**Kick-off: dual-shaft brushless servo with brackets**

Our customer supplies arm and leg modules to a large robot manufacturer and faces price talks every year. It needs a one-axis servo with a driven shaft on one side and a free pivot opposite. A fixed bracket and a swinging bracket come with it, so that joints can be chained directly. We plan 10,000 units a year at a factory cost of 30 euros or less, with room to fall.

**Performance at 8.4 V**
- Peak torque 4.41 N m (45 kg cm); sustained torque 1.47 N m.
- 60 degrees in 0.072 s without load.
- Travel 135 degrees each way from straight, with the lead fitted.
- Holds a 4.5 kg payload at the swinging bracket's mounting face.

**Size and mass**
- With both brackets on and the joint straight: at most 72 mm long, 66 mm along the shaft axis and 22 mm wide. Screw heads count; the lead doesn't.
- At most 110 g complete.

**Interfaces, all fixed**
- Driven shaft: standard 25-tooth servo spline, 5.9 mm across, with an M3 end screw. The customer stocks spare horns.
- Horns: four M2.5 threads on a 14 mm circle.
- Neighbouring links: M2.5 screws on a 10 mm square round a 6 mm centre hole.
- Supply and signal: one three-wire lead with a standard servo plug at 2.54 mm pitch, 4.8 to 8.4 V. Pulses of 500 to 2500 microseconds set the angle.

**Use**
- Dry indoor rooms up to 40 °C. Washing and rain are excluded.
- Short peaks when a robot lifts or catches itself, long holds between them.
- The host cuts the supply to stop the joint. It needn't hold position without power.
- The customer replaces brackets and horns in the field with a screwdriver.

Processes and suppliers are open.

## Design

**What the joint must survive**

The peak of 4.41 N m equals 4.5 kg on a 100 mm lever. The payload at the bracket face is milder: 4.5 × 9.81 × 0.029 = 1.28 N m, below the sustained 1.47 N m. So peaks size the teeth, pins and brackets, and long holds size the heat path. The speed is 60/0.072 = 833 degrees/s.

**Decisions**

1. **Motor beside the output axis.** A motor under the output shaft would fill the place where the shaft's angle is best read. I set it parallel, 19.45 mm behind the axis. The case becomes 40 × 20 × 40 mm, with the board and angle sensor under the output shaft. The free pivot is a fixed post on the bottom cover, because a through shaft would have to pass through the board.

2. **Four spur stages on two pins.** The motor is a bought 17 × 18 mm brushless unit of 4600 rpm/V. At 8.4 V it runs at 38,640 rpm and the output needs 139 rpm, so the ratio can be at most 278. Planetary stages of about 4:1 would also number four, but each adds a carrier and several planets. Eight spur gears suit the cost aim better.
   - Teeth are 9:49, 13:45, 11:47 and 10:33, or 266:1.
   - The first three pairs each total 58 teeth at module 0.3, so all have 8.7 mm centres. The second gear therefore lies in line with the motor, and the first and third gears share one pin.

3. **The case width limits the last stage.** The output gear measures 17.1 mm over its tips, which leaves 1.45 mm a side for clearance and wall. At peak its teeth carry 4.41/0.00825 = 535 N.
   - Module 0.5 on a 5.5 mm face gives an estimated 700 MPa at the roots. Module 0.3 at the same diameter would raise that by 0.5/0.3 = 1.7 times.
   - The three steel pinions, the third wheel and the output gear are therefore case-hardened 16MnCr5. The lighter first and second wheels are stainless, and the motor pinion is brass.

4. **One metal deck holds the gear centres.** Moulded seats alone would let the centres creep under these forces. A die-cast A380 deck carries the motor, both pins and the lower bearing. The second pin stands on a small tower over the motor pinion, and the second wheel is a bell that fits over that tower. The centre pin is hardened 100Cr6, 2.37 mm thick, and its upper end sits in a brass bush in the top cover. The upper seats are still in nylon; their creep at 85 °C has to be worked out.

5. **Bearings on both sides of the output gear.** The tooth force along the line of action is 535/cos 20° = 570 N. With bearing centres 17.35 mm apart, the upper one takes 295 N and the lower 275 N. A 686 (6 × 13 × 3.5) and an F695ZZ (5 × 13 × 4) have static ratings of about 440 and 430 N.

6. **A metal middle for heat, moulded ends for cost.** Holding 1.47 N m takes 2.66 A, and 2.66² × 0.35 = 2.5 W. Lifting it takes 3.55 A and 4.4 W. An all-nylon case would insulate the motor, and an all-milled aluminium case would cost too much.
   - The middle shell is extruded 6063 with a 17.2 mm bore. Thermal paste fills the 0.1 mm round the motor.
   - Both covers are PA6-GF30 with walls of about 1.3 mm, a little thinner beside the output gear and the motor.

7. **Contactless angle sensing.** A potentiometer's track wears under small corrections. A magnet in the shaft's end faces an encoder on the board 1 mm away, with no extra wires. The encoder's signal jumps once a turn. Fitting the driven horn at mid-scale keeps the jump at least 45 − 7.2 = 37.8 degrees outside the travel; 7.2 degrees is half a spline tooth.

8. **Brackets of 2 mm aluminium.** Steel of that thickness would add about 40 g and break the mass limit. The long web sees an estimated 150 MPa at peak, and 5052-H32 yields at 193 MPa. Stress in a twisted strip falls with the square of its thickness, so 1.5 mm would give about 267 MPa.

9. **Room for the lead at full travel, and a stop behind it.** With its outer face 27 mm from the axis, the swinging web's edge would pass 0.6 mm from the case at 135 degrees. A 1.6 mm bevel on the lead's side would open this to 1.7 mm, but 1 degree of rocking takes 0.4 mm and would nip the 1.4 mm cores. The web therefore stands at 29 mm, which adds 2 × sin 45° = 1.4 mm: the lead's side has 3.1 mm and the plain side 2.0 mm.
   - Without a stop, a control fault could drive the web into the case and crush the live lead. A 7.3 mm post on the short bracket, 20 mm behind the axis, meets the driven arm's edge when (10 + 3.65)/20 = sin 43°, so at 137 degrees either way. The lead then still has 2.2 mm.
   - At peak torque the post takes 4.41/0.0146 = 302 N and bends with about 37 MPa. Its foot is held between the bracket and the top cover. Together with the tooth force this puts about 410 N on the upper bearing and 370 N on the lower, which leaves the upper one less than a tenth below its approximate rating.

10. **An idler that forgives the bent bracket.** The acetal bush has 0.3 mm of float at each end, which takes up variation in the bracket's span. The driven side fixes the arm's axial position to within 0.15 mm each way.

**How the pieces are made**

- Middle shell: extruded, sawn, milled at both ends, bored, anodised. One section gives the motor ring, the board's room and the screw ports.
- Covers: moulded with draft. The top cover's gate must keep the weld line out of the narrow wall between the upper bearing and the centre pin's bush, which a mould trial must show.
- Deck: die-cast with 0.4 mm of stock on its working faces, then machined. All seats except the second pin's are made in one set-up.
- Pinions and wheels: turned and hobbed. Each compound wheel is broached and pressed onto its pinion's turned-down teeth.
- Output gear: metal injection moulded with its shaft and spline, tapped, case-hardened at the teeth, ground on both journals. This avoids turning a 17 mm gear and a slender shaft from one bar.
- Brackets: stamped and bent to a 2 mm inside radius, anodised. The short one is counterbored from inside for the stop's foot.
- Stop: turned from 6061 bar, anodised.
- Horns: turned from 6061 bar, tapped, anodised. The driven one is broached.
- Idler bush and grommet: moulded. Pin bush and sleeve: turned brass.
- Centre pin: turned, hardened, ground. Control board: four layers, parts on both sides.
- Bought: motor, bearings, second pin, magnet, plug and 26 screws.

**Wiring**

Three 1.4 mm cores enter through a rubber grommet at the lower seam. Three phase wires and five Hall wires run from the motor's rear to the board. All eleven are soldered to the board on the bench; the motor ends are soldered once the board is fixed.

**Assembly**

1. Press the compound gears together. Bond the motor pinion and magnet. Press the bush, sleeve and upper bearing into the top cover, and the stop into the short bracket from inside.
2. Press the lower bearing and second pin into the deck. Slide in the first gear, press the centre pin through it and screw on the motor.
3. Lower the deck into the shell. Fit the board from below; its two screws clamp board and deck to the shell. Solder the motor's wires and fit the grommet.
4. Add the second gear, output gear and third gear, with grease.
5. Close both covers with four long screws from the top.
6. Fit the short bracket, drive the shaft to mid-scale, then fit the horns, idler screw, long bracket, shaft screw and horn screws.
7. Store the zero and trim the current limit.

For service, brackets and horns come off with a screwdriver and the gears stay covered.

**Check against the brief**

- **Peak torque: to be tested** for the strength of the gears, centre pin, top cover and brackets. The motor has enough: at 75% train efficiency it needs 4.41/(266 × 0.75) = 22 mN m. The board allows 26 mN m, enough down to 64%.
- **Sustained torque: missed by estimate,** to be tested at 40 °C. At 85 °C the shell's 2100 mm² sheds about 0.0021 × 15 × 45 = 1.4 W to still air, against 2.5 W for holding and 4.4 W for lifting, which a winding at 85 °C raises by a quarter to 3.1 and 5.5 W. The bottom cover must be aluminium too, insulated from the motor's bare tags: with the short bracket against it, about 5100 mm² sheds 0.0051 × 15 × 45 = 3.4 W. That is only about a tenth above the hold's 3.1 W, before the board's own heat, so the test must show that a long hold settles below 85 °C. The cover adds about 4 g and some cost, and lifting must stay short, which needs the customer's agreement.
- **Speed: to be tested.** The motor's free speed gives 872 degrees/s before drag, against 833. Drag leaves about 847, or 0.071 s; run-up from rest adds about 4 ms within the board's current limits, so timing from rest would need a lower ratio.
- **Travel: met by the sums if the lead lies flat,** to be tested with the lead. Clearance at the ends is 2.0 mm on the plain side and 3.1 mm on the lead's. At this reach 1 degree of rocking takes 0.5 mm of either gap, which leaves 2.6 mm for the 1.4 mm cores. Two crossed cores need 2.8 mm, so the lead must still lie flat, held by a clip that isn't in the model yet. The stop's post bears peak torque by the sums above. A run into it at full speed has to be tested: the 4 g rotor alone, 8 mm across, then brings about 0.25 J, which the gears and bearings must take, and at peak torque the upper bearing already has 410 of its 440 N. To absorb that energy at peak torque the train would have to give 2 × 0.25/4.41 = 0.11 rad, so the stop needs a cushion, with the web set farther out to make room for its give, or the bearing and gears need more strength.
- **Payload: met on torque only near the face.** Centred on the face it needs 1.28 of the 1.47 N m. Its centre may lie at most 1.47/(4.5 × 9.81) = 33 mm from the axis, 4 mm beyond the face; farther out it can be held only briefly. The customer has yet to state where it lies. When time or heat ends a hold, at any distance, the control lowers the payload slowly, braked by the motor, and doesn't drop it. The control software must do this before any joint carries a load. The long hold shares the heat miss, its remedy and its test: even at 1.28 N m the warm winding gives off 3.1 × (1.28/1.47)² = 2.4 W, against the shell's 1.4 W, or 3.4 W with the aluminium cover.
- **Size: met,** 66 × 59.8 × 20 mm over the screw heads against 72 × 66 × 22 mm.
- **Mass: to be tested.** The budget is 91 g, and piece weights with the lead and the board's parts may bring it to 101 to 106 g. The aluminium cover adds about 4 g, which at worst leaves nothing under the 110 g, so a sample with it must be weighed.
- **Spline, threads, hole patterns and plug: met,** with 25 teeth on 5.9 mm, M3, four M2.5 on 14 mm, 2.8 mm holes on a 10 mm square round 6 mm, and 2.54 mm pitch.
- **Supply range and pulse input: to be tested** on the board with its control software, which isn't part of this design.
- **Stop by cutting the supply: to be tested.** The plug is the motor's only feed, but without a brake a raised payload then falls, which the robot must guard against.
- **Field replacement: to be tested.** As drawn, the short bracket's and the idler's screws form their threads in nylon, which limits how often they can be refitted. Those that enter the aluminium bottom cover will need machine threads, as will the case screws. After a long hold the shell, that cover and the short bracket may be near 85 °C and burn a hand, so the instructions have the joint cool first.
- **Cost: not costed.** Spur gears, the moulded top cover, the extruded shell and the moulded output gear serve it. Prices at 10,000 a year must show the 30 euros before release.

Weak spots still open:
- The output rocks by an estimated 1 degree. The customer must say if that will do.
- Tooth flanks see an estimated 1280 MPa at sustained torque, so gear life needs a test.
- The edges of the long web's holes may pass yield at peak. Their fatigue has to be worked out, and the web thickened if it fails.
- The plug can't carry peak current for long. The control folds back after 0.5 s; whether such short peaks are enough is still to be asked.

**Open points, not yet in the model that follows**

- The aluminium bottom cover holds up its release. Its insulation, its threads and its walls beside the motor have to be worked out. Die-cast with the deck's 3 degrees of draft, it would close in by 8.5 × tan 3° = 0.45 mm a side between the seam and the motor's rear, where only 0.35 mm is free.
- The lead's clip has to be designed, and so has the stop's cushion or a stronger bearing and gears.

design.py (build123d, millimetres) builds the pieces and their assembly, and ends with product, the parts list, where each made piece names the folder of its shop programs. Its other words: bodies: what moves as one, the first standing still; joins: how the copies of a body hold; joints: a tree, each at 0 in the pose drawn; couples: gears, screws, belts and cables; cables: drawn only; order: each copy with the way it comes from, and how far; show: about six seconds of the product at work; stands: false if it is held, hung or bolted down; mounted: what a wall, door or bench holds; yearly: how many are made in a year; spec: the ratings, loads, sizes and flows of such a product; drives: what moves each axis; tools: tool points with their payload; tolerances: datums, sizes and fits that matter, by piece. Part 1 of 2:

FILE: design.py
"""Dual-shaft brushless robot servo, 45 kg cm, with a short (fixed) and a long (swinging) U bracket.

The pieces are drawn in the servo's own frame: Z along the output axis toward the driven horn, X along the case
toward the lead, the origin on the axis at half height. SERVO lays that frame on its side on the floor.
"""
from math import acos, cos, degrees, pi, radians, sin, tan

from build123d import *


# ---- Joint
POSE = 18
TRAVEL = 135
STALL_NM = 4.41              # 45 kg cm at 8.4 V
SECONDS_PER_60 = 0.072
VOLTS = 8.4
MOTOR_KV, MOTOR_OHMS = 4600, 0.35  # rpm a volt, which is 2.08 mN m an ampere; between two phases
PHASE_AMPS, SUPPLY_AMPS = 12.5, 7  # the most that the board lets through the winding (26 mN m) and, as the pulses' mean, through the plug

# ---- Case
CASE_L, CASE_W, CASE_H, CASE_R = 40, 20, 40, 1.5
FRONT = 10                   # the lead's end wall, from the axis
BACK = FRONT - CASE_L
MIDDLE = FRONT - CASE_L / 2
TOP, BOTTOM = CASE_H / 2, -CASE_H / 2
UPPER_SEAM, LOWER_SEAM = 8, -9.5
DRAFT, HOLE_DRAFT = 0.6, 0.5
WALL, FLOOR = 1.3, 1.6       # the covers' sides and their floors
INNER_R = 0.6
CORNER_IN = 2.4              # case screws, from both faces of each corner
CORNER_Y = CASE_W / 2 - CORNER_IN
CORNERS = [(x, y) for x in (BACK + CORNER_IN, FRONT - CORNER_IN) for y in (-CORNER_Y, CORNER_Y)]
COLUMN_R = 2                 # round each case screw
CLEAR_2, PILOT_2 = 2.2, 1.6  # holes for thread-forming screws of 2
FOOT_NOTCH_R, FOOT_L = 1.2, 3.4  # the top cover's feet, which enter the shell round each case screw
NOTCH_R, NOTCH_Z = 2.1, 17.6  # corner notches for the case screws' heads
TOP_CHAMFER, BOTTOM_CHAMFER = (1.2, 0.8), (1.5, 0.8)  # along the side, across the face
BOSS_H = 1
TOP_BOSS_D = 15.5            # over the upper bearing
BOTTOM_BOSS_D = 14.5
DISH_D, DISH_DEPTH = 8, 0.6
SCREW_BOSS_D, SCREW_BOSS_H, SCREW_HOLE_DEPTH = 4, 5.4, 4.6  # blind, for the short bracket's screws; from the covers' faces
RIB_W, RIB_PROUD, RIB_T = 1.5, 0.9, 1
TOP_RIBS_X, BOTTOM_RIBS_X, END_RIBS_Y = (-18, -6.5), (-14, 2), (-3.6, 3.6)
BOTTOM_RIB_L, POST_BOSS_Z, PILOT_WAIST = 1.5, -15.3, -15
GEAR_ROOM_D, MOTOR_ROOM_D = 17.7, 17.7  # the covers' walls give way to the output gear and the motor

# ---- Middle shell: an extrusion with a bored ring for the motor, rebated at both ends
SHELL_WALL, RING_D, RING_WALL, PORT_R, VOID_R = 1.7, 17.2, 1.3, 2.6, 1
BACK_VOID = (7, 9)
REBATE_WALL, REBATE_R, SHELL_LEAD_IN = 1.25, 1.6, 0.3
BOARD_SCREWS = [(-10.8, y) for y in (-6.65, 6.65)]  # M1.6: each draws board and deck onto the two ends of a port
BOARD_PORT_R, CLEAR_16 = 2, 1.8
SEAT_PLAY, DECK_PLAY = 0.05, 0.03  # a side in the rebate: the moulded cover, the milled deck
DECK_FIT = 0.02              # plus or minus, on each side of the deck's land and of its rebate

# ---- Gear train: module, pinion's teeth, wheel's teeth, wheel's face
# The last two stages are case-hardened: about 700 MPa at the roots in stall, and 1280 on the flanks at rated torque.
STAGES = [(0.3, 9, 49, 1.2), (0.3, 13, 45, 1.4), (0.3, 11, 47, 3), (0.5, 10, 33, 5.5)]
PRESSURE_ANGLE = 20
SHIFTS = (0.4, 0.6, 0.4, 0.4)  # plus on pinions, minus on wheels; the second leaves a rim round the centre pin
TIP_SHIFT = 0.5              # beyond this a pinion's tips are turned back, or they would be pointed
BACKLASH = 0.02              # off each tooth's thickness
CENTRES = [m * (pinion + wheel) / 2 for m, pinion, wheel, _ in STAGES]
RATIOS = [wheel / pinion for _, pinion, wheel, _ in STAGES]
CENTRE_X = -CENTRES[3]       # the pin of the first and third gear
SECOND_X = CENTRE_X - CENTRES[2]
MOTOR_X = CENTRE_X - CENTRES[0]
STUB_D = {1: 4.2, 2: 3.6, 3: 5.2}  # each pinion's teeth are turned down to this under its wheel
FIRST_STEP_D, FIRST_STEP_H = 4, 0.4  # the first pinion's upper end clears the output gear's tips
PRESS, LIGHT_PRESS, RUN = 0.02, 0.01, 0.04
CLOSE_RUN = 0.03
BEARING_SLIP, GLUE_GAP = 0.01, 0.03  # journals in their bearings; bonded seats
MOULD_PRESS, SOFT_PRESS = 0.06, 0.1  # in glass-filled nylon; on acetal
FLOAT, END_FLOAT = 0.1, 0.15  # at the three thrust faces on the centre pin; at both ends of the second gear and the output
FACE_GAP = 0.55              # between gears that pass each other: 0.2 is left when both have floated
LEAD_IN, SEAT_LEAD = 0.3, 0.2
CENTRE_BORE = 2.4            # of the first and third pinion
CENTRE_PIN, SECOND_PIN = (CENTRE_BORE - CLOSE_RUN, 18.5), (1.5, 12)  # pressed into the deck; the first bends with 700 MPa in stall
PIN_SEATS = (CENTRE_PIN[0] - PRESS, SECOND_PIN[0] - LIGHT_PRESS)  # H7 in the deck; the centre pin is ground to h6, the second is sold as m6
BUSH_D, BUSH_L, BUSH_FLANGE_D, BUSH_FLANGE_T = 6, 2.2, 6.8, 0.25  # the centre pin's seat in the top cover
PIN_EDGE = 0.15
SLEEVE_D, SLEEVE_L = 3.2, 2  # the second pin's seat in the top cover

# ---- Levels inside, all
DECK_Z, DECK_T = 0, 3        # the deck's underside is also the motor's face
DECK_TOP = DECK_Z + DECK_T
PAD_TOP = DECK_TOP + 0.3     # the first gear's thrust face
FIRST_Z = PAD_TOP + FLOAT
SECOND_Z = FIRST_Z + STAGES[0][3] + FACE_GAP
THIRD_Z = SECOND_Z + STAGES[1][3] + FACE_GAP  # also the output gear's underside
THIRD_WHEEL_Z = THIRD_Z + STAGES[3][3] + FACE_GAP
THIRD_TOP = THIRD_WHEEL_Z + STAGES[2][3]
UPPER_BOSS_Z = THIRD_TOP + FLOAT + BUSH_FLANGE_T  # where the top cover's bosses and the upper bearing end
TOWER_TOP, TOWER_ROOF = 8.5, 5.3
SECOND_WEB_Z, SECOND_WEB_T = TOWER_TOP + END_FLOAT, 2.2
SECOND_PIN_Z = 6
LOWER_BEARING_TOP = DECK_TOP - FLOAT
SHAFT_END, MAGNET_Z = -2.5, -4.5  # a shallow socket centres the magnet, whose face is 1 over the encoder
BOARD_Z, BOARD_T = -7.3, 1

# ---- Gear deck: a die casting whose underside, rim, seats and thrust faces are machined, all
CAST_DRAFT, CAST_STOCK, CAST_R = 3, 0.4, 0.4
DECK_LAND, DECK_STEP, DECK_NOTCH_R = 1.2, 0.3, 1.3  # the rim's milled land, the step above it, and the room round each case screw
PAD_D = 5
TOWER_D, TOWER_BORE, TOWER_PAD_D, TOWER_CUT = 6.8, 4.4, 4.2, 0.85
BELL_BORE, BELL_D = 7.2, 8.8  # the second wheel is a bell over the tower

# ---- Bought units, all
# The bearings stand either side of the output gear and share its 570 N of stall: 295 N above and 275 N below, or 410 and 370 against the travel stop, on static ratings of 440 and 430.
UPPER_BEARING, UPPER_RINGS = (6, 13, 3.5), (8, 11)  # 686 open: bore, outside, width; between its rings
LOWER_BEARING, LOWER_RINGS, LOWER_FLANGE = (5, 13, 4), (7.4, 11.2), (15, 1)  # F695ZZ
RELIEF_D, RELIEF_T = 11.4, 0.2  # the cover's shoulder touches the outer ring only
MOTOR_D, MOTOR_L, MOTOR_SHAFT_D, MOTOR_SHAFT_L, MOTOR_FLAT = 17, 18, 1.5, 4.9, 1.35
MOTOR_PILOT_D, MOTOR_PILOT_H, MOTOR_SCREW_Y = 6, 1, 5.5
MOTOR_SCREWS = [(MOTOR_X, side * MOTOR_SCREW_Y) for side in (-1, 1)]
MOTOR_PINION_L = 2.4
MOTOR_TAGS_X, MOTOR_TAGS_H = 7, 4  # the flat at the rear where its wires are soldered
MAGNET_D, MAGNET_L = 4, 2.5
PLUG = (14, 7.9, 2.7)        # JR servo plug
PLUG_PITCH = 2.54

# ---- Output shaft and horns
SPLINE_TEETH, SPLINE_D, SPLINE_ROOT_D, SPLINE_PLAY = 25, 5.9, 5.35, 0.05  # the 25T servo spline
JOURNAL_TOP, SPLINE_Z, SHAFT_TOP = 20, 21.3, 24.6
SHAFT_CORE_D, SHAFT_THREAD_DEPTH = 2.5, 5.8  # cored through, and tapped M3
UPPER_SHOULDER_D, LOWER_SHOULDER_D = 6.6, 5.9  # as large as the third and the first wheel let pass
GEAR_RIM_BORE, GEAR_HUB_D, GEAR_WEB_T = 12, 7, 1.8  # the output gear is cored from both faces
CHIP_GROOVE_D, CHIP_GROOVE_W = 6.4, 0.6  # behind the horn's spline, where the broach runs out
HORN_D, HORN_T, HORN_PCD = 20, 2.5, 14
HORN_HUB_D, IDLER_HUB_D, IDLER_BORE = 9, 11, 8
HORN_EDGE, HORN_BACK_EDGE = 0.2, 0.4
POST_D, POST_END, POST_PILOT = 5.5, -23.8, 2.1  # the idler's pivot
IDLER_FLANGE_D, IDLER_FLANGE_T = 10, 0.85
IDLER_PLAY, IDLER_FLOAT = 0.3, 0.3  # the press takes 0.1 of the play; the float takes up the bent bracket's span

# ---- Brackets
SHEET, BRACKET_W = 2, 20     # stall on a lever of 100 gives about 150 MPa in the long web, whose ends can't warp; 5052-H32 yields at 193
BEND_R = 2                   # inside; one thickness
LONG_SPAN, LONG_REACH = 55.6, 29  # outside; from the axis to the web's outer face
SHORT_REACH = 37
BEVEL, BEVEL_L, BEVEL_RUN_OUT = 1.6, 43, 0.6  # under the long web: at the end of travel it leaves the lead 3.1 beside the case
HORN_FACE = LONG_SPAN / 2 - SHEET
FLANGE_X = BACK + CASE_W / 2  # the middle of both flanges' patterns
FLANGE_R = 2
STOP_D, STOP_FOOT_D, STOP_FOOT_T, STOP_RECESS = 7.3, 9.5, 0.9, 1  # in the middle of the short bracket's round end: meets the driven arm at 137 degrees either way
ARM_HOLE_D, ARM_SCREW_D, WEB_HOLE_D, WEB_SCREW_D, WEB_GRID = 8, 2.7, 6, 2.8, 10
on_circle = lambda d, angles, x=0: [(x + d / 2 * cos(radians(a)), d / 2 * sin(radians(a))) for a in angles]
HORN_SCREWS = on_circle(HORN_PCD, (0, 90, 180, 270))
SPARE_HOLES = on_circle(HORN_PCD, (-45, 45))
SQUARE_FLANGE_SCREWS = [(FLANGE_X + x, y) for x in (-CORNER_Y, CORNER_Y) for y in (-CORNER_Y, CORNER_Y)]
ROUND_FLANGE_SCREWS = on_circle(HORN_PCD, (72, 135, -135, -72), FLANGE_X)  # clear of the third wheel

# ---- Lead and grommet
CORE_D, LEAD_Z = 1.4, -12
GROMMET_OUT, GROMMET_ROOT, GROMMET_TIP = 5.2, (7, 3.8), (6.6, 3.2)
COLLAR_W, COLLAR_H, COLLAR_T = 7.6, 5, 0.9
GROMMET_NOTCH_W, GROMMET_NOTCH_H, GROMMET_SQUEEZE = 5.8, 4.2, 0.4  # the notch squeezes the rubber onto the cores

# ---- Board
BOARD_PLAY, BOARD_BACK, BOARD_TO_MOTOR = 0.15, -13, 0.3
LEAD_PADS = [(5.5, y) for y in (-2.1, 0, 2.1)]  # ground, supply, signal
PHASE_PADS = [(-3.4, y) for y in (-4.3, 0, 4.3)]
HALL_PADS = [(-7.2 + 1.5 * k, 7.4) for k in range(5)]
POWER_HOLE, SIGNAL_HOLE = 1.1, 0.6

UP = (Align.CENTER, Align.CENTER, Align.MIN)
DOWN = (Align.CENTER, Align.CENTER, Align.MAX)
level = Plane.XY.offset


# ---------------------------------------------------------------- sketches that several pieces share
def tip_d(module, teeth, shift):
    return module * (teeth + 2 + 2 * min(shift, TIP_SHIFT))


def root_d(module, teeth, shift):
    return module * (teeth - 2.5 + 2 * shift)


def flank(module, teeth, shift, tip, root, thinner):
    """One involute flank from root to tip, as (radius, degrees from the tooth's middle)."""
    alpha, pitch_r = radians(PRESSURE_ANGLE), module * teeth / 2
    base_r, involute = pitch_r * cos(alpha), lambda a: tan(a) - a
    half = (module * (pi / 2 + 2 * shift * tan(alpha)) - thinner) / (2 * pitch_r) + involute(alpha)
    start = max(base_r, root / 2 + 0.05 * module)
    radii = [start + (tip / 2 - start) * k / 4 for k in range(5)]
    return [(r, degrees(half - involute(acos(min(base_r / r, 1))))) for r in radii]


def gear_sketch(z, module, teeth, shift, tip=None, root=None, thinner=BACKLASH):
    """A spur gear's outline at height z, with a tooth on +X; each involute is drawn as two arcs."""
    tip, root = tip or tip_d(module, teeth, shift), root or root_d(module, teeth, shift)
    side, step = flank(module, teeth, shift, tip, root, thinner), 360 / teeth
    at = lambda r, a: Vector(r * cos(radians(a)), r * sin(radians(a)))
    foot, edges = side[0][1], []
    for middle in (k * step for k in range(teeth)):
        rise, fall = [at(r, middle - a) for r, a in side], [at(r, middle + a) for r, a in side[::-1]]
        arcs = (rise[:3], rise[2:], (rise[-1], at(tip / 2, middle), fall[0]), fall[:3], fall[2:],
                (fall[-1], at(root / 2, middle + step / 2), at(side[0][0], middle + step - foot)))
        edges += [Edge.make_three_point_arc(*points) for points in arcs]
    with BuildSketch(level(z)) as outline:
        add(Face(Wire(edges)))
    return outline.sketch


def pinion_of(gear):
    """Module, teeth and shift of the pinion of the motor (0) or of a compound gear (1 to 3)."""
    return STAGES[gear][0], STAGES[gear][1], SHIFTS[gear]


def wheel_of(gear):
    """The same for the wheel of a compound gear (1 to 3) or of the output (4)."""
    return STAGES[gear - 1][0], STAGES[gear - 1][2], -SHIFTS[gear - 1]


def wheel_pilot_d(gear):
    return round((root_d(*pinion_of(gear)) + 0.15) * 20) / 20


def wheel_bore_sketch(z, gear):
    """The toothed hole by which a wheel is pressed onto its pinion's stub teeth: tight on their tips."""
    return gear_sketch(z, *pinion_of(gear), tip=STUB_D[gear] - (LIGHT_PRESS if gear == 1 else PRESS), root=wheel_pilot_d(gear), thinner=0)


def spline_sketch(z, play=0):
    """The 25T servo spline: straight serrations with a land at tip and root."""
    step = 360 / SPLINE_TEETH
    tooth = ((SPLINE_ROOT_D, -0.4), (SPLINE_D, -0.1), (SPLINE_D, 0.1), (SPLINE_ROOT_D, 0.4))
    with BuildSketch(level(z)) as spline:
        Polygon(*[on_circle(d + play, [(k + share) * step])[0] for k in range(SPLINE_TEETH) for d, share in tooth], align=None)
    return spline.sketch


def case_sketch(z):
    with BuildSketch(level(z)) as outline:
        with Locations((MIDDLE, 0)):
            RectangleRounded(CASE_L, CASE_W, CASE_R)
    return outline.sketch


def room_sketch(z, wall, column_r, blend):
    """The inside of the case at height z: a wall in from its faces, and round the four screw columns."""
    with BuildSketch(level(z)) as room:
        with Locations((MIDDLE, 0)):
            Rectangle(CASE_L - 2 * wall, CASE_W - 2 * wall)
        for x, y in CORNERS:
            with Locations((x + (CASE_R if x > MIDDLE else -CASE_R), y + (CASE_R if y > 0 else -CASE_R))):
                RectangleRounded(2 * (column_r + CASE_R), 2 * (column_r + CASE_R), column_r, mode=Mode.SUBTRACT)
        on_wall = lambda v: abs(abs(v.Y) - CASE_W / 2 + wall) < 1e-6 or abs(abs(v.X - MIDDLE) - CASE_L / 2 + wall) < 1e-6
        fillet(room.vertices().filter_by(on_wall), blend)
    return room.sketch


def rebate_sketch(z, play=0):
    """The shell's rebate for the board, or with play what lies in it."""
    with BuildSketch(level(z)) as rebate:
        with Locations((MIDDLE, 0)):
            Rectangle(CASE_L - 2 * (REBATE_WALL + play), CASE_W - 2 * (REBATE_WALL + play))
        with Locations(*CORNERS):
            Circle(COLUMN_R + play, mode=Mode.SUBTRACT)
        fillet(rebate.vertices(), REBATE_R - play)
    return rebate.sketch


def corner_sketch(z, r):
    """The four corners of the case, in to r beyond each case screw."""
    with BuildSketch(level(z)) as corners:
        with Locations(*[(x + (CORNER_IN if x > MIDDLE else -CORNER_IN), y + (CORNER_IN if y > 0 else -CORNER_IN)) for x, y in CORNERS]):
            RectangleRounded(2 * (r + CORNER_IN), 2 * (r + CORNER_IN), r)
    return corners.sketch


def deck_seat_sketch(z, play=0):
    """The shell's rebate for the deck, which takes the screw columns away too."""
    with BuildSketch(level(z)) as seat:
        with Locations((MIDDLE, 0)):
            RectangleRounded(CASE_L - 2 * (REBATE_WALL + play), CASE_W - 2 * (REBATE_WALL + play), REBATE_R - play)
    return seat.sketch


def deck_sketch(z, play, notch_r):
    return deck_seat_sketch(z, play) - corner_sketch(z, notch_r)


def flatted_sketch(z, play=0):
    """The motor's shaft with its flat, or with play the hole that takes it."""
    with BuildSketch(level(z)) as flatted:
        Circle((MOTOR_SHAFT_D + play) / 2)
        split(bisect_by=Plane.YZ.offset(MOTOR_FLAT - (MOTOR_SHAFT_D - play) / 2), keep=Keep.BOTTOM)
    return flatted.sketch


def rib_sketch(z, side_xs, end_ys, into_wall):
    """The ribs by which a cover enters the shell's rebate."""
    with BuildSketch(level(z)) as ribs:
        inset = WALL + (RIB_PROUD - into_wall) / 2
        with Locations(*[(x, side * (CASE_W / 2 - inset)) for x in side_xs for side in (-1, 1)]):
            Rectangle(RIB_W, RIB_PROUD + into_wall)
        with Locations(*[(BACK + inset, y) for y in end_ys]):
            Rectangle(RIB_PROUD + into_wall, RIB_W)
    return ribs.sketch


def boss_sketch(z, places, d):
    with BuildSketch(level(z)) as bosses:
        with Locations(*places):
            Circle(d / 2)
    return bosses.sketch


def section(*points):
    """Half a section of a round piece, from (diameter, height) points."""
    with BuildSketch(Plane.XZ) as half:
        with BuildLine():
            Polyline(*[(d / 2, z) for d, z in points], close=True)
        make_face()
    return half.sketch


def seat_section(x, d, mouth, floor):
    """Half a blind hole with a lead-in, on the upright axis at x."""
    inward = SEAT_LEAD if floor > mouth else -SEAT_LEAD
    return Pos(x, 0) * section((0, mouth), (d + 2 * SEAT_LEAD, mouth), (d, mouth + inward), (d, floor), (0, floor))


def wall_boss_sketch(z, places):
    """Screw bosses that are joined fully to the nearer side wall."""
    with BuildSketch(level(z)) as bosses:
        for x, y in places:
            reach = (CASE_W - WALL) / 2 - abs(y)
            with Locations((x, y)):
                Circle(SCREW_BOSS_D / 2)
            with Locations((x, y + (reach if y > 0 else -reach) / 2)):
                Rectangle(SCREW_BOSS_D, reach)
    return bosses.sketch


upright = lambda x: Axis((x, 0, 0), (0, 0, 1))


# ---------------------------------------------------------------- case
def make_top_cover():
    ceiling, shelf, (bore, outside, width) = TOP - FLOOR, NOTCH_Z - WALL, UPPER_BEARING
    lean = (shelf - UPPER_SEAM) * tan(radians(DRAFT))
    with BuildPart() as cover:
        extrude(case_sketch(UPPER_SEAM), TOP - UPPER_SEAM, taper=DRAFT)
        face = cover.faces().sort_by(Axis.Z)[-1]
        chamfer(face.edges(), TOP_CHAMFER[1], TOP_CHAMFER[0], reference=face)
        extrude(boss_sketch(TOP, [(0, 0)], TOP_BOSS_D), BOSS_H, taper=20)
        # Gear chamber; under the ceiling it steps in round the corner notches
        extrude(room_sketch(shelf, WALL + lean, COLUMN_R + lean, INNER_R), UPPER_SEAM - shelf, taper=-DRAFT, mode=Mode.SUBTRACT)
        extrude(room_sketch(shelf, WALL + 0.2, NOTCH_R + RIB_T, INNER_R), ceiling - shelf, mode=Mode.SUBTRACT)
        extrude(corner_sketch(NOTCH_Z, NOTCH_R), TOP - NOTCH_Z, mode=Mode.SUBTRACT)
        # Feet and ribs that locate the cover in the shell; only its rim bears
        extrude(deck_sketch(UPPER_SEAM, SEAT_PLAY, FOOT_NOTCH_R) & corner_sketch(UPPER_SEAM, COLUMN_R), FOOT_L, dir=(0, 0, -1), taper=DRAFT)
        extrude(rib_sketch(UPPER_SEAM, TOP_RIBS_X, (0,), 0.5), ceiling - UPPER_SEAM, taper=-DRAFT)
        extrude(rib_sketch(UPPER_SEAM, TOP_RIBS_X, (0,), 0), -FOOT_L, taper=DRAFT)
        extrude(boss_sketch(THIRD_WHEEL_Z, [(0, 0)], GEAR_ROOM_D - FLOAT), UPPER_SEAM - FOOT_L - THIRD_WHEEL_Z, taper=-HOLE_DRAFT, mode=Mode.SUBTRACT)
        # Bosses for the bearing and both pins, tied by a web and to the front corners
        for x, d in ((0, outside + 2 * RIB_T), (CENTRE_X, BUSH_D + 2 * WALL), (SECOND_X, SLEEVE_D + 2 * RIB_T)):
            extrude(boss_sketch(UPPER_BOSS_Z, [(x, 0)], d), ceiling - UPPER_BOSS_Z)
        with Locations((SECOND_X / 2, 0, ceiling)):
            Box(-SECOND_X, RIB_T, ceiling - UPPER_BOSS_Z - LEAD_IN, align=DOWN)
        with BuildSketch(level(UPPER_BOSS_Z)):
            with PolarLocations(outside / 2 + RIB_T, 2, -45, 180):
                Rectangle(2 * RIB_T, SCREW_BOSS_D)
        extrude(amount=ceiling - UPPER_BOSS_Z)
        # The bearing and both pins' bushes are pressed into their seats
        seat, d = UPPER_BOSS_Z + width, outside - MOULD_PRESS
        revolve(section((0, UPPER_BOSS_Z), (d + 2 * LEAD_IN, UPPER_BOSS_Z), (d, UPPER_BOSS_Z + LEAD_IN), (d, seat), (RELIEF_D, seat),
                        (RELIEF_D, seat + RELIEF_T), (bore + 0.4, seat + RELIEF_T), (bore + 0.4, TOP + BOSS_H), (0, TOP + BOSS_H)), Axis.Z, mode=Mode.SUBTRACT)
        for x, d, depth in ((CENTRE_X, BUSH_D, BUSH_L + FLOAT), (SECOND_X, SLEEVE_D, SLEEVE_L)):
            revolve(seat_section(x, d, UPPER_BOSS_Z, UPPER_BOSS_Z + depth), upright(x), mode=Mode.SUBTRACT)
        # Blind bosses for the short bracket's screws, so that no crumb reaches the gears
        extrude(wall_boss_sketch(TOP - SCREW_BOSS_H, [p for p in ROUND_FLANGE_SCREWS if p[0] > FLANGE_X]), SCREW_BOSS_H - FLOOR)
        extrude(boss_sketch(TOP - SCREW_BOSS_H, [p for p in ROUND_FLANGE_SCREWS if p[0] < FLANGE_X], SCREW_BOSS_D), SCREW_BOSS_H - FLOOR)
        extrude(boss_sketch(TOP, ROUND_FLANGE_SCREWS, PILOT_2), -SCREW_HOLE_DEPTH, mode=Mode.SUBTRACT)
        extrude(boss_sketch(NOTCH_Z, CORNERS, CLEAR_2), UPPER_SEAM - NOTCH_Z, taper=-HOLE_DRAFT, mode=Mode.SUBTRACT)
    return cover.part


def make_bottom_cover():
    floor, boss_face = BOTTOM + FLOOR, BOTTOM - BOSS_H
    with BuildPart() as cover:
        extrude(case_sketch(LOWER_SEAM), BOTTOM - LOWER_SEAM, taper=DRAFT)
        face = cover.faces().sort_by(Axis.Z)[0]
        chamfer(face.edges(), BOTTOM_CHAMFER[1], BOTTOM_CHAMFER[0], reference=face)
        # Idler boss and pivot post
        extrude(boss_sketch(BOTTOM, [(0, 0)], BOTTOM_BOSS_D), -BOSS_H, taper=20)
        revolve(section((0, boss_face), (POST_D, boss_face), (POST_D, POST_END + LEAD_IN), (POST_D - 2 * LEAD_IN, POST_END), (0, POST_END)), Axis.Z)
        dish_r = DISH_D ** 2 / (8 * DISH_DEPTH) + DISH_DEPTH / 2
        with Locations((FLANGE_X, 0, BOTTOM + DISH_DEPTH - dish_r)):
            Sphere(dish_r, rotation=(90, 0, 0), mode=Mode.SUBTRACT)
        extrude(room_sketch(LOWER_SEAM, WALL, COLUMN_R, INNER_R), floor - LOWER_SEAM, taper=DRAFT, mode=Mode.SUBTRACT)
        # Blind bosses for two of the short bracket's screws; they and the walls give way to the motor
        inner_screws = [p for p in SQUARE_FLANGE_SCREWS if p[0] > FLANGE_X]
        extrude(wall_boss_sketch(floor, inner_screws), SCREW_BOSS_H - FLOOR)
        extrude(boss_sketch(LOWER_SEAM, [(MOTOR_X, 0)], MOTOR_ROOM_D), floor - LOWER_SEAM, taper=DRAFT, mode=Mode.SUBTRACT)
        # Ribs that locate the cover in the shell
        extrude(rib_sketch(LOWER_SEAM, BOTTOM_RIBS_X, END_RIBS_Y, 0.5), floor - LOWER_SEAM, taper=-DRAFT)
        extrude(rib_sketch(LOWER_SEAM, BOTTOM_RIBS_X, END_RIBS_Y, 0), BOTTOM_RIB_L)
        extrude(boss_sketch(floor, [(0, 0)], POST_D), POST_BOSS_Z - floor)
        extrude(boss_sketch(POST_END, [(0, 0)], POST_PILOT), POST_BOSS_Z - POST_END, mode=Mode.SUBTRACT)
        extrude(boss_sketch(BOTTOM, inner_screws, PILOT_2), SCREW_HOLE_DEPTH, mode=Mode.SUBTRACT)
        # Each corner takes a case screw from above; the back ones also take a flange screw from below, the front ones are blind
        back, front = CORNERS[:2], CORNERS[2:]
        for places, end in ((CORNERS, LOWER_SEAM), (back, BOTTOM)):
            extrude(boss_sketch(PILOT_WAIST, places, PILOT_2 - 0.05), end - PILOT_WAIST, taper=-DRAFT, mode=Mode.SUBTRACT)
        extrude(boss_sketch(PILOT_WAIST, front, PILOT_2 - 0.05), floor - PILOT_WAIST, taper=DRAFT, mode=Mode.SUBTRACT)
        # Notch for the grommet
        with BuildSketch(Plane.YZ.offset(FRONT - 2 * WALL)):
            with Locations((0, LOWER_SEAM)):
                Trapezoid(GROMMET_NOTCH_W + FLOAT, GROMMET_NOTCH_H, 90 - DRAFT, rotation=180, align=(Align.CENTER, Align.MIN))
        extrude(amount=3 * WALL, mode=Mode.SUBTRACT)
    return cover.part


def shell_profile(z, ring_d=RING_D):
    """The section: the electronics' room, two ports for the board's screws, and a ring round the motor that is open toward the back."""
    with BuildSketch(level(z)) as room:
        with Locations(((MOTOR_X + FRONT - SHELL_WALL) / 2, 0)):
            Rectangle(FRONT - SHELL_WALL - MOTOR_X, CASE_W - 2 * SHELL_WALL)
        with Locations((MOTOR_X, 0)):
            Circle(RING_D / 2 + RING_WALL, mode=Mode.SUBTRACT)
        with Locations(*CORNERS):
            Circle(PORT_R, mode=Mode.SUBTRACT)
        with Locations(*[(x - CASE_W / 4, y * (1 + CASE_W / 4 / abs(y))) for x, y in BOARD_SCREWS]):
            RectangleRounded(CASE_W / 2 + 2 * BOARD_PORT_R, CASE_W / 2 + 2 * BOARD_PORT_R, BOARD_PORT_R, mode=Mode.SUBTRACT)
        off_ports = lambda v: all(abs(v.X - x) > 1e-6 and abs(v.Y - y) > 1e-6 for x, y in BOARD_SCREWS)
        fillet(room.vertices().filter_by(lambda v: abs(v.Y) > 1 and off_ports(v)), VOID_R)
    with BuildSketch(level(z)) as ring:
        with Locations((BACK + SHELL_WALL, 0)):
            RectangleRounded(*BACK_VOID, VOID_R, align=(Align.MIN, Align.CENTER))
        with Locations((MOTOR_X, 0)):
            Circle(ring_d / 2)
    return case_sketch(z) - room.sketch - ring.sketch


def make_middle_shell():
    with BuildPart() as shell:
        extrude(shell_profile(LOWER_SEAM), UPPER_SEAM - LOWER_SEAM)
        extrude(deck_seat_sketch(DECK_Z), UPPER_SEAM - DECK_Z, mode=Mode.SUBTRACT)
        extrude(rebate_sketch(LOWER_SEAM), BOARD_Z + BOARD_T - LOWER_SEAM, mode=Mode.SUBTRACT)
        ends = shell.faces().filter_by(Axis.Z).sort_by(Axis.Z)
        chamfer([edge for end in (ends[0], ends[-1]) for edge in end.inner_wires()[0].edges()], SHELL_LEAD_IN)
        for places, d in ((CORNERS, CLEAR_2), (BOARD_SCREWS, CLEAR_16)):
            with Locations(*[(x, y, DECK_Z) for x, y in places]):
                Hole(d / 2)
    return shell.part


LOWER_SEAT_D, LOWER_SEAT_Z, FLANGE_ROOM_D = LOWER_BEARING[1] - LIGHT_PRESS, LOWER_BEARING_TOP - LOWER_FLANGE[1], LOWER_FLANGE[0] + 2 * FLOAT
MOTOR_SEAT_D, MOTOR_SEAT_DEPTH = MOTOR_PILOT_D + PRESS, MOTOR_PILOT_H + FLOAT


def deck_casting():
    """The deck as it leaves the die, with stock under it, round its land, in the bearing's seat and on both thrust faces."""
    parting, land_top, shoulder = DECK_Z - CAST_STOCK, DECK_Z + DECK_LAND, LOWER_SEAT_Z + CAST_STOCK
    with BuildPart() as casting:
        extrude(deck_sketch(parting, -CAST_STOCK, DECK_NOTCH_R), land_top - parting, taper=CAST_DRAFT)
        extrude(deck_sketch(land_top, DECK_STEP, DECK_NOTCH_R + DECK_STEP), DECK_TOP - land_top, taper=CAST_DRAFT)
        extrude(boss_sketch(DECK_TOP, [(CENTRE_X, 0)], PAD_D), PAD_TOP + CAST_STOCK - DECK_TOP, taper=10 * CAST_DRAFT)
        # Tower over the motor pinion, flat toward the first wheel, with a post for the second pin
        with BuildPart() as tower:
            extrude(boss_sketch(DECK_TOP, [(SECOND_X, 0)], TOWER_D), TOWER_TOP - LEAD_IN - DECK_TOP, taper=CAST_DRAFT)
            extrude(boss_sketch(DECK_TOP, [(SECOND_X, 0)], TOWER_D + 2 * CAST_R), CAST_R, taper=45 + CAST_DRAFT)
            split(bisect_by=Plane((SECOND_X + TOWER_CUT, 0, DECK_TOP), z_dir=(1, 0, tan(radians(CAST_DRAFT)))), keep=Keep.BOTTOM)
            extrude(boss_sketch(DECK_TOP, [(SECOND_X, 0)], TOWER_PAD_D), TOWER_TOP + CAST_STOCK - DECK_TOP, taper=CAST_DRAFT)
        # Cored holes: the bearing's seat with its flange's room, and the pinion's room
        extrude(boss_sketch(parting, [(0, 0)], LOWER_SEAT_D - 2 * CAST_STOCK), shoulder - parting, taper=2 * CAST_DRAFT, mode=Mode.SUBTRACT)
        extrude(boss_sketch(DECK_TOP, [(0, 0)], FLANGE_ROOM_D - 2 * CAST_STOCK), shoulder - DECK_TOP, taper=3 * CAST_DRAFT, mode=Mode.SUBTRACT)
        extrude(boss_sketch(parting, [(MOTOR_X, 0)], TOWER_BORE - 2 * CAST_STOCK), TOWER_ROOF - CAST_STOCK - parting, taper=2 * CAST_DRAFT, mode=Mode.SUBTRACT)
    return casting.part


def make_gear_deck():
    """One metal plate seats the motor, both gear pins and the lower bearing."""
    with BuildPart() as deck:
        add(deck_casting())
        extrude(deck_seat_sketch(DECK_Z, DECK_PLAY), TOWER_TOP - DECK_Z, mode=Mode.INTERSECT)
        extrude(boss_sketch(PAD_TOP, [(CENTRE_X, 0)], PAD_D), CAST_STOCK, mode=Mode.SUBTRACT)
        revolve(section((0, DECK_Z), (LOWER_SEAT_D, DECK_Z), (LOWER_SEAT_D, LOWER_SEAT_Z - LEAD_IN), (LOWER_SEAT_D + 2 * LEAD_IN, LOWER_SEAT_Z),
                        (FLANGE_ROOM_D, LOWER_SEAT_Z), (FLANGE_ROOM_D, DECK_TOP), (0, DECK_TOP)), Axis.Z, mode=Mode.SUBTRACT)
        # The pinion's room opens through the tower's flat, under the post
        revolve(seat_section(MOTOR_X, MOTOR_SEAT_D, DECK_Z, DECK_Z + MOTOR_SEAT_DEPTH), upright(MOTOR_X), mode=Mode.SUBTRACT)
        extrude(boss_sketch(DECK_Z, [(MOTOR_X, 0)], TOWER_BORE), TOWER_ROOF - DECK_Z, mode=Mode.SUBTRACT)
        for x, d, mouth in zip((CENTRE_X, SECOND_X), PIN_SEATS, (PAD_TOP, TOWER_TOP)):
            revolve(seat_section(x, d, mouth, DECK_Z), upright(x), mode=Mode.SUBTRACT)
        for places, d in ((MOTOR_SCREWS, CLEAR_16), (BOARD_SCREWS, 1.6)):  # clearance holes; M1.6
            extrude(boss_sketch(DECK_Z, places, d), DECK_T, mode=Mode.SUBTRACT)
    return deck.part


def make_pin_bush():
    """Flange up, its underside on z = 0."""
    # The seat is knurled, and drawn smooth
    d, bore = BUSH_D + 2 * PRESS, CENTRE_PIN[0] + PRESS
    with BuildPart() as bush:
        revolve(section((bore, -BUSH_L), (d - 0.3, -BUSH_L), (d, 0.3 - BUSH_L), (d, 0), (BUSH_FLANGE_D, 0), (BUSH_FLANGE_D, BUSH_FLANGE_T),
                        (bore + 0.4, BUSH_FLANGE_T), (bore, BUSH_FLANGE_T - 0.2)), Axis.Z)
    return bush.part


def make_pin_sleeve():
    """Its mouth on z = 0."""
    # The outside is knurled, and drawn smooth
    d, bore = SLEEVE_D + 2 * LIGHT_PRESS, SECOND_PIN[0] + PRESS
    with BuildPart() as sleeve:
        revolve(section((bore, -SLEEVE_L), (d - 0.3, -SLEEVE_L), (d, 0.3 - SLEEVE_L), (d, 0), (bore + 0.4, 0), (bore, -0.2)), Axis.Z)
    return sleeve.part


def make_grommet():
    """Along +X from the case's end face, its slot on the X axis."""
    seam = LOWER_SEAM - LEAD_Z
    with BuildPart() as grommet:
        for x in (0, -WALL - COLLAR_T):
            with BuildSketch(Plane.YZ.offset(x)):
                with Locations((0, seam - COLLAR_H / 2)):
                    RectangleRounded(COLLAR_W, COLLAR_H, INNER_R)
            extrude(amount=COLLAR_T)
        with Locations((-WALL / 2, 0, seam)):
            Box(WALL, GROMMET_NOTCH_W + GROMMET_SQUEEZE, GROMMET_NOTCH_H + GROMMET_SQUEEZE, align=DOWN)
        for x, size in ((COLLAR_T, GROMMET_ROOT), (GROMMET_OUT, GROMMET_TIP)):
            with BuildSketch(Plane.YZ.offset(x)):
                RectangleRounded(*size, INNER_R)
        loft()
        with BuildSketch(Plane.YZ):
            SlotCenterToCenter(2 * CORE_D, CORE_D)
        extrude(amount=GROMMET_OUT, both=True, mode=Mode.SUBTRACT)
    return grommet.part


def board_sketch():
    with BuildSketch() as outline:
        add(rebate_sketch(0, BOARD_PLAY))
        split(bisect_by=Plane.YZ.offset(BOARD_BACK))
        with Locations((MOTOR_X, 0)):
            Circle(MOTOR_D / 2 + BOARD_TO_MOTOR, mode=Mode.SUBTRACT)
    return outline.sketch


def make_control_board():
    with BuildPart() as board:
        extrude(board_sketch(), BOARD_T)
        for pads, d in ((LEAD_PADS + PHASE_PADS, POWER_HOLE), (HALL_PADS, SIGNAL_HOLE), (BOARD_SCREWS, CLEAR_16)):
            extrude(boss_sketch(0, pads, d), BOARD_T, mode=Mode.SUBTRACT)
    return board.part


# ---------------------------------------------------------------- gears; each stands on z = 0 as its compound gear does
FIRST_L = THIRD_Z - FLOAT - FIRST_Z
SECOND_WEB = (SECOND_WEB_Z - SECOND_Z, SECOND_WEB_Z + SECOND_WEB_T - SECOND_Z)
SECOND_L = UPPER_BOSS_Z - END_FLOAT - SECOND_Z
THIRD_WEB = (THIRD_WHEEL_Z - THIRD_Z, THIRD_TOP - THIRD_Z)
STUB_LEAD = 0.15


def pinion_blank(gear):
    """The turned outline of a pinion as (diameter, height) points from one end face to the other, and its bore."""
    tip = tip_d(*pinion_of(gear))
    if gear == 0:
        return [(tip, 0), (tip, MOTOR_PINION_L)], MOTOR_FLAT * 2 - MOTOR_SHAFT_D
    stub, bore = STUB_D[gear], (SECOND_PIN if gear == 2 else CENTRE_PIN)[0] + CLOSE_RUN
    end, shoulder, other = {1: (0, STAGES[0][3], FIRST_L), 2: (*SECOND_WEB, SECOND_L), 3: (*THIRD_WEB[::-1], 0)}[gear]
    inward = STUB_LEAD if shoulder > end else -STUB_LEAD
    return [(stub - 2 * STUB_LEAD, end), (stub, end + inward), (stub, shoulder), (tip, shoulder), (tip, other)], bore


def pinion(gear):
    outline, bore = pinion_blank(gear)
    low, high = sorted((outline[0][1], outline[-1][1]))
    with BuildPart() as piece:
        revolve(section((bore, outline[0][1]), *outline, (bore, outline[-1][1])), Axis.Z)
        extrude(gear_sketch(low, *pinion_of(gear), tip=tip_d(*pinion_of(gear)) + 0.02), high - low, mode=Mode.INTERSECT)
    return piece.part


def make_motor_pinion():
    """Driven by the shaft's flat, whose end it stands on, and bonded with retaining compound."""
    with BuildPart() as piece:
        add(pinion(0))
        extrude(flatted_sketch(0, GLUE_GAP), MOTOR_PINION_L, mode=Mode.SUBTRACT)
    return piece.part


def make_first_pinion():
    tip, step = tip_d(*pinion_of(1)) + 1, FIRST_L - FIRST_STEP_H
    with BuildPart() as piece:
        add(pinion(1))
        revolve(section((FIRST_STEP_D, step), (tip, step), (tip, FIRST_L), (FIRST_STEP_D, FIRST_L)), Axis.Z, mode=Mode.SUBTRACT)
    return piece.part


def make_second_pinion():
    return pinion(2)


def make_third_pinion():
    return pinion(3)


def make_first_wheel():
    with BuildPart() as wheel:
        extrude(gear_sketch(0, *wheel_of(1)), STAGES[0][3])
        extrude(wheel_bore_sketch(0, 1), STAGES[0][3], mode=Mode.SUBTRACT)
    return wheel.part


def make_second_wheel():
    with BuildPart() as wheel:
        extrude(gear_sketch(0, *wheel_of(2)), STAGES[1][3])
        Cylinder(BELL_D / 2, SECOND_WEB[1], align=UP)
        chamfer(wheel.edges().group_by(Axis.Z)[-1], LEAD_IN)
        Cylinder(BELL_BORE / 2, SECOND_WEB[0], align=UP, mode=Mode.SUBTRACT)
        extrude(wheel_bore_sketch(SECOND_WEB[0], 2), SECOND_WEB_T, mode=Mode.SUBTRACT)
    return wheel.part


def make_third_wheel():
    with BuildPart() as wheel:
        extrude(gear_sketch(THIRD_WEB[0], *wheel_of(3)), STAGES[2][3])
        extrude(wheel_bore_sketch(THIRD_WEB[0], 3), STAGES[2][3], mode=Mode.SUBTRACT)
    return wheel.part


UPPER_JOURNAL_D, LOWER_JOURNAL_D = UPPER_BEARING[0] - BEARING_SLIP, LOWER_BEARING[0] - BEARING_SLIP
UPPER_SHOULDER_Z, LOWER_SHOULDER_Z = UPPER_BOSS_Z - END_FLOAT, LOWER_BEARING_TOP + END_FLOAT


def output_gear(stock=0, thread_d=3):
    """With stock on both journals and the thread at its core size, it is the piece as moulded."""
    gear_top, pocket = THIRD_Z + STAGES[3][3], (STAGES[3][3] - GEAR_WEB_T) / 2
    upper, lower, blank = UPPER_JOURNAL_D + 2 * stock, LOWER_JOURNAL_D + 2 * stock, UPPER_BEARING[0]
    with BuildPart() as gear:
        extrude(spline_sketch(SPLINE_Z), SHAFT_TOP - SPLINE_Z)
        revolve(section((0, SPLINE_Z), (blank, SPLINE_Z), (blank, SHAFT_TOP - 0.4), (blank - 0.8, SHAFT_TOP), (0, SHAFT_TOP)), Axis.Z, mode=Mode.INTERSECT)
        extrude(gear_sketch(THIRD_Z, *wheel_of(4)), STAGES[3][3])
        revolve(section((0, gear_top), (UPPER_SHOULDER_D + RUN, gear_top), (UPPER_SHOULDER_D, UPPER_SHOULDER_Z), (upper, UPPER_SHOULDER_Z),
                        (upper, JOURNAL_TOP), (SPLINE_D + RUN, JOURNAL_TOP + LEAD_IN), (SPLINE_D + PRESS, SPLINE_Z), (0, SPLINE_Z)), Axis.Z)
        revolve(section((0, THIRD_Z), (LOWER_SHOULDER_D + RUN, THIRD_Z), (LOWER_SHOULDER_D, LOWER_SHOULDER_Z), (lower, LOWER_SHOULDER_Z),
                        (lower, SHAFT_END + 0.2 + stock), (LOWER_JOURNAL_D - 0.4, SHAFT_END), (0, SHAFT_END)), Axis.Z)
        for face, inward in ((THIRD_Z, pocket), (gear_top, -pocket)):
            revolve(section((GEAR_HUB_D, face), (GEAR_RIM_BORE, face), (GEAR_RIM_BORE - 2 * LEAD_IN, face + inward), (GEAR_HUB_D + 2 * LEAD_IN, face + inward)),
                    Axis.Z, mode=Mode.SUBTRACT)
        # The magnet's socket, the core, and M3 for the horn's screw
        extrude(boss_sketch(SHAFT_END, [(0, 0)], MAGNET_D + GLUE_GAP), MAGNET_Z + MAGNET_L - SHAFT_END, mode=Mode.SUBTRACT)
        with Locations((0, 0, SHAFT_TOP)):
            Hole(SHAFT_CORE_D / 2)
            Hole(thread_d / 2, SHAFT_THREAD_DEPTH)
    return gear.part


def make_output_gear():
    return output_gear()


# ---------------------------------------------------------------- horns and brackets
HORN_Z = SPLINE_Z + FLOAT
HORN_H = HORN_FACE - HORN_Z
HORN_SOCKET = SHAFT_TOP - HORN_Z
IDLER_FLANGE_Z = BOTTOM - BOSS_H - IDLER_FLOAT
IDLER_H = HORN_FACE + IDLER_FLANGE_Z - IDLER_FLANGE_T


def horn_outline(hub_d, height):
    """From the hub's end (z = 0) to the face that the bracket lies on."""
    back = height - HORN_T
    return [(hub_d - 2 * HORN_EDGE, 0), (hub_d, HORN_EDGE), (hub_d, back), (HORN_D - 2 * HORN_BACK_EDGE, back), (HORN_D, back + HORN_BACK_EDGE),
            (HORN_D, height - HORN_EDGE), (HORN_D - 2 * HORN_EDGE, height)]


def make_driven_horn():
    with BuildPart() as horn:
        revolve(section((0, 0), *horn_outline(HORN_HUB_D, HORN_H), (0, HORN_H)), Axis.Z)
        extrude(spline_sketch(0, SPLINE_PLAY), HORN_SOCKET, mode=Mode.SUBTRACT)
        extrude(boss_sketch(HORN_SOCKET, [(0, 0)], CHIP_GROOVE_D), -CHIP_GROOVE_W, mode=Mode.SUBTRACT)
        with Locations((0, 0, HORN_H)):
            Hole(3.2 / 2)
            with Locations(*HORN_SCREWS):
                Hole(2.5 / 2)  # M2.5
    return horn.part


def make_idler_horn():
    with BuildPart() as horn:
        revolve(section((IDLER_BORE, LEAD_IN), (IDLER_BORE + 2 * LEAD_IN, 0), *horn_outline(IDLER_HUB_D, IDLER_H), (IDLER_BORE, IDLER_H)), Axis.Z)
        with Locations(*[(x, y, IDLER_H) for x, y in HORN_SCREWS]):
            Hole(2.5 / 2)  # M2.5
    return horn.part


def make_idler_bush():
    """Flange on z = 0; it is captive between the horn's hub and the cover's boss."""
    bore, d, length = POST_D + IDLER_PLAY, IDLER_BORE + SOFT_PRESS, IDLER_FLANGE_Z - POST_END - IDLER_FLOAT
    with BuildPart() as bush:
        revolve(section((bore + 0.4, 0), (IDLER_FLANGE_D, 0), (IDLER_FLANGE_D, IDLER_FLANGE_T), (d, IDLER_FLANGE_T), (d, length - 0.2),
                        (d - 0.4, length), (bore, length), (bore, 0.2)), Axis.Z)
    return bush.part


def u_section(web_x, end_x, span):
    """A U of sheet seen across its width: the web's outer face at web_x, the legs' ends at end_x."""
    way = 1 if end_x > web_x else -1
    with BuildSketch(Plane.XZ) as u:
        for inset, radius, mode in ((0, BEND_R + SHEET, Mode.ADD), (SHEET, BEND_R, Mode.SUBTRACT)):
            with Locations((end_x, 0)):
                RectangleRounded(2 * (abs(end_x - web_x) - inset), span - 2 * inset, radius, mode=mode)
        split(bisect_by=Plane((end_x, 0, 0), z_dir=(-way, 0, 0)))
    return u.sketch


def web_holes(x, columns):
    with BuildSketch(Plane.YZ.offset(x)) as holes:
        Circle(WEB_HOLE_D / 2)
        with GridLocations(WEB_GRID, WEB_GRID, 2, columns):
            Circle(WEB_SCREW_D / 2)
    return holes.sketch


def make_long_bracket():
    with BuildPart() as bracket:
        extrude(u_section(LONG_REACH, 0, LONG_SPAN), BRACKET_W / 2, both=True)
        for z in (HORN_FACE, -LONG_SPAN / 2):
            extrude(boss_sketch(z, [(0, 0)], BRACKET_W), SHEET)
        for places, d in (([(0, 0)], ARM_HOLE_D), (HORN_SCREWS + SPARE_HOLES, ARM_SCREW_D)):
            extrude(boss_sketch(0, places, d), LONG_SPAN / 2, both=True, mode=Mode.SUBTRACT)
        extrude(web_holes(LONG_REACH, 4), -SHEET, mode=Mode.SUBTRACT)
        # The edge that pushes the lead is bevelled; at the end of travel the bevel lies parallel to the case
        with BuildSketch(Plane((LONG_REACH - SHEET - BEVEL_RUN_OUT, BRACKET_W / 2, 0), x_dir=(0, 0, 1), z_dir=(0, -1, 0))):
            SlotCenterToCenter(BEVEL_L, 2 * (BEVEL + BEVEL_RUN_OUT))
        extrude(amount=BEVEL + BEVEL_RUN_OUT / 2, taper=45, mode=Mode.SUBTRACT)
    return bracket.part


def make_short_bracket():
    with BuildPart() as bracket:
        extrude(u_section(-SHORT_REACH, FLANGE_X, CASE_H + 2 * SHEET), BRACKET_W / 2, both=True)
        extrude(boss_sketch(TOP, [(FLANGE_X, 0)], BRACKET_W), SHEET)  # round end on the driven side
        with BuildSketch(level(BOTTOM)):                              # square end on the idler side
            with Locations((FLANGE_X, 0)):
                RectangleRounded(BRACKET_W, BRACKET_W, FLANGE_R)
        extrude(amount=-SHEET)
        extrude(boss_sketch(TOP, [(FLANGE_X, 0)], STOP_FOOT_D + FLOAT), STOP_RECESS, mode=Mode.SUBTRACT)  # for the stop's foot
        for z, middle_d, screws in ((TOP, STOP_D + PRESS, ROUND_FLANGE_SCREWS), (BOTTOM - SHEET, ARM_HOLE_D, SQUARE_FLANGE_SCREWS)):
            extrude(boss_sketch(z, [(FLANGE_X, 0)], middle_d), SHEET, mode=Mode.SUBTRACT)
            extrude(boss_sketch(z, screws, CLEAR_2), SHEET, mode=Mode.SUBTRACT)
        extrude(web_holes(-SHORT_REACH, 2), SHEET, mode=Mode.SUBTRACT)
    return bracket.part


def make_travel_stop():
    """Its foot's upper face on z = 0; it ends level with the long bracket's arm."""
    land, top = SHEET - STOP_RECESS, LONG_SPAN / 2 - TOP - STOP_RECESS
    with BuildPart() as stop:
        revolve(section((0, -STOP_FOOT_T), (STOP_FOOT_D, -STOP_FOOT_T), (STOP_FOOT_D, 0), (STOP_D + 2 * PRESS, 0), (STOP_D + 2 * PRESS, land - SEAT_LEAD),
                        (STOP_D, land), (STOP_D, top - LEAD_IN), (STOP_D - 2 * LEAD_IN, top), (0, top)), Axis.Z)
    return stop.part


# ---------------------------------------------------------------- bought parts
ROTOR_D, ROTOR_Z = 8, (-14, -3)

def make_motor_stator():
    """Can, winding, end shields and Hall board as one; its face on z = 0."""
    with BuildPart() as stator:
        revolve(section((0, -MOTOR_L), (MOTOR_D - 1, -MOTOR_L), (MOTOR_D, 0.5 - MOTOR_L), (MOTOR_D, -0.5), (MOTOR_D - 1, 0), (MOTOR_PILOT_D, 0),
                        (MOTOR_PILOT_D, MOTOR_PILOT_H), (0, MOTOR_PILOT_H)), Axis.Z)
        with Locations((0, 0, ROTOR_Z[0] - 0.2)):
            Cylinder(ROTOR_D / 2 + 0.2, ROTOR_Z[1] - ROTOR_Z[0] + 0.4, align=UP, mode=Mode.SUBTRACT)
        with Locations((0, 0, MOTOR_PILOT_H)):
            Hole((MOTOR_SHAFT_D + RUN) / 2)
        with Locations(*[(0, side * MOTOR_SCREW_Y, 0) for side in (-1, 1)]):
            Hole(1.6 / 2, 2.8)  # M1.6
        with Locations((MOTOR_TAGS_X, 0, -MOTOR_L)):
            Box(MOTOR_D, MOTOR_D, MOTOR_TAGS_H, align=(Align.MIN, Align.CENTER, Align.MIN), mode=Mode.SUBTRACT)
    return stator.part


def make_motor_rotor():
    d, tail, flat_z = MOTOR_SHAFT_D, 0.2 - MOTOR_L, MOTOR_SHAFT_L - MOTOR_PINION_L
    with BuildPart() as rotor:
        revolve(section((0, tail), (d, tail), (d, ROTOR_Z[0]), (ROTOR_D, ROTOR_Z[0]), (ROTOR_D, ROTOR_Z[1]), (d, ROTOR_Z[1]),
                        (d, MOTOR_SHAFT_L - PIN_EDGE), (d - 2 * PIN_EDGE, MOTOR_SHAFT_L), (0, MOTOR_SHAFT_L)), Axis.Z)
        with Locations((MOTOR_FLAT - d / 2, 0, flat_z)):
            Box(d, d, MOTOR_PINION_L, align=(Align.MIN, Align.CENTER, Align.MIN), mode=Mode.SUBTRACT)
    return rotor.part


def ring(bore, d, width, broken):
    with BuildPart() as piece:
        with BuildSketch():
            Circle(d / 2)
            Circle(bore / 2, mode=Mode.SUBTRACT)
        extrude(amount=width)
        chamfer(piece.edges().filter_by(GeomType.CIRCLE).filter_by(lambda e: abs(e.radius - broken / 2) < 1e-6), 0.15)
    return piece.part


def inner_ring(bearing, rings):
    bore, _, width = bearing
    return ring(bore, rings[0], width, bore)


def outer_ring(bearing, rings, flange=None):
    # Balls, cage and any shields are one band
    _, d, width = bearing
    with BuildPart() as outer:
        add(ring(rings[1], d, width, d))
        revolve(section((rings[0] + RUN, 0.2), (rings[1], 0.2), (rings[1], width - 0.2), (rings[0] + RUN, width - 0.2)), Axis.Z)
        if flange:
            revolve(section((rings[1], width - flange[1]), (flange[0], width - flange[1]), (flange[0], width), (rings[1], width)), Axis.Z)
    return outer.part


def make_upper_inner_ring():
    return inner_ring(UPPER_BEARING, UPPER_RINGS)


def make_upper_outer_ring():
    return outer_ring(UPPER_BEARING, UPPER_RINGS)


def make_lower_inner_ring():
    return inner_ring(LOWER_BEARING, LOWER_RINGS)


def make_lower_outer_ring():
    return outer_ring(LOWER_BEARING, LOWER_RINGS, LOWER_FLANGE)


def dowel(d, length):
    with BuildPart() as pin:
        Cylinder(d / 2, length, align=UP)
        chamfer(pin.edges().filter_by(GeomType.CIRCLE), PIN_EDGE)
    return pin.part


def make_centre_pin():
    return dowel(*CENTRE_PIN)


def make_second_pin():
    return dowel(*SECOND_PIN)


def make_magnet():
    return dowel(MAGNET_D, MAGNET_L)


def pan_screw(d, length, head_d, head_h, pointed=False, washer_d=0):
    """A cross-recessed pan head screw: the head stands on z = 0, the shank points down."""
    tip = [(0.2 * d, -length), (d, 0.8 * d - length)] if pointed else [(0.76 * d, -length), (d, 0.12 * d - length)]
    with BuildPart() as screw:
        Cylinder(head_d / 2, head_h, align=UP)
        fillet(screw.edges().sort_by(Axis.Z)[-1], 0.55 * head_h)
        revolve(section((0, -length), *tip, (d, 0), (0, 0)), Axis.Z)
        if washer_d:
            Cylinder(washer_d / 2, 0.5, align=UP)
        for plane in (Plane.XZ, Plane.YZ):
            with BuildSketch(plane):
                Polygon((-0.3 * head_d, head_h), (-0.08 * head_d, 0.3 * head_h), (0.08 * head_d, 0.3 * head_h), (0.3 * head_d, head_h), align=None)
            extrude(amount=0.12 * d, both=True, mode=Mode.SUBTRACT)
    return screw.part


def make_horn_screw():
    return pan_screw(2.5, 5, 5, 2.1)


def make_shaft_screw():
    return pan_screw(3, 6, 5.6, 2.4)


def make_motor_screw():
    return pan_screw(1.6, 5, 3.2, 1.3)


def make_flange_screw():
    return pan_screw(2, 6, 3.6, 1.5)


def make_case_screw():
    return pan_screw(2, 32, 3.6, 1.5)


def make_board_screw():
    return pan_screw(1.6, 10, 3.2, 1.3)


def make_idler_screw():
    return pan_screw(2.6, 8, 5, 1.6, pointed=True, washer_d=7.4)


def make_plug():
    """JR servo plug: three sockets at 2.54, keyed by two bevels; the wires enter at x = 0."""
    length, width, height = PLUG
    with BuildPart() as plug:
        Box(length, width, height, align=(Align.MIN, Align.CENTER, Align.MIN))
        chamfer(plug.edges().filter_by(Axis.X).group_by(Axis.Z)[-1], 0.6)
        with BuildSketch(Plane.YZ.offset(length)):
            with Locations(*[(k * PLUG_PITCH, height / 2) for k in (-1, 0, 1)]):
                Rectangle(1, 1)
        extrude(amount=-7, mode=Mode.SUBTRACT)
        with Locations(*[(length - 5, k * PLUG_PITCH, height) for k in (-1, 0, 1)]):
            Box(3, 1.4, 0.4, align=DOWN, mode=Mode.SUBTRACT)  # windows of the contacts' latches
    return plug.part


# ---------------------------------------------------------------- places
SERVO = Location((0, 0, CASE_W / 2), (-90, 0, 0))


def place(x=0, y=0, z=0, turn=0, down=False):
    """A place in the servo's frame; down turns the piece over."""
    return SERVO * Location((x, y, z), (0, 0, turn)) * Rotation(180 * down, 0, 0)
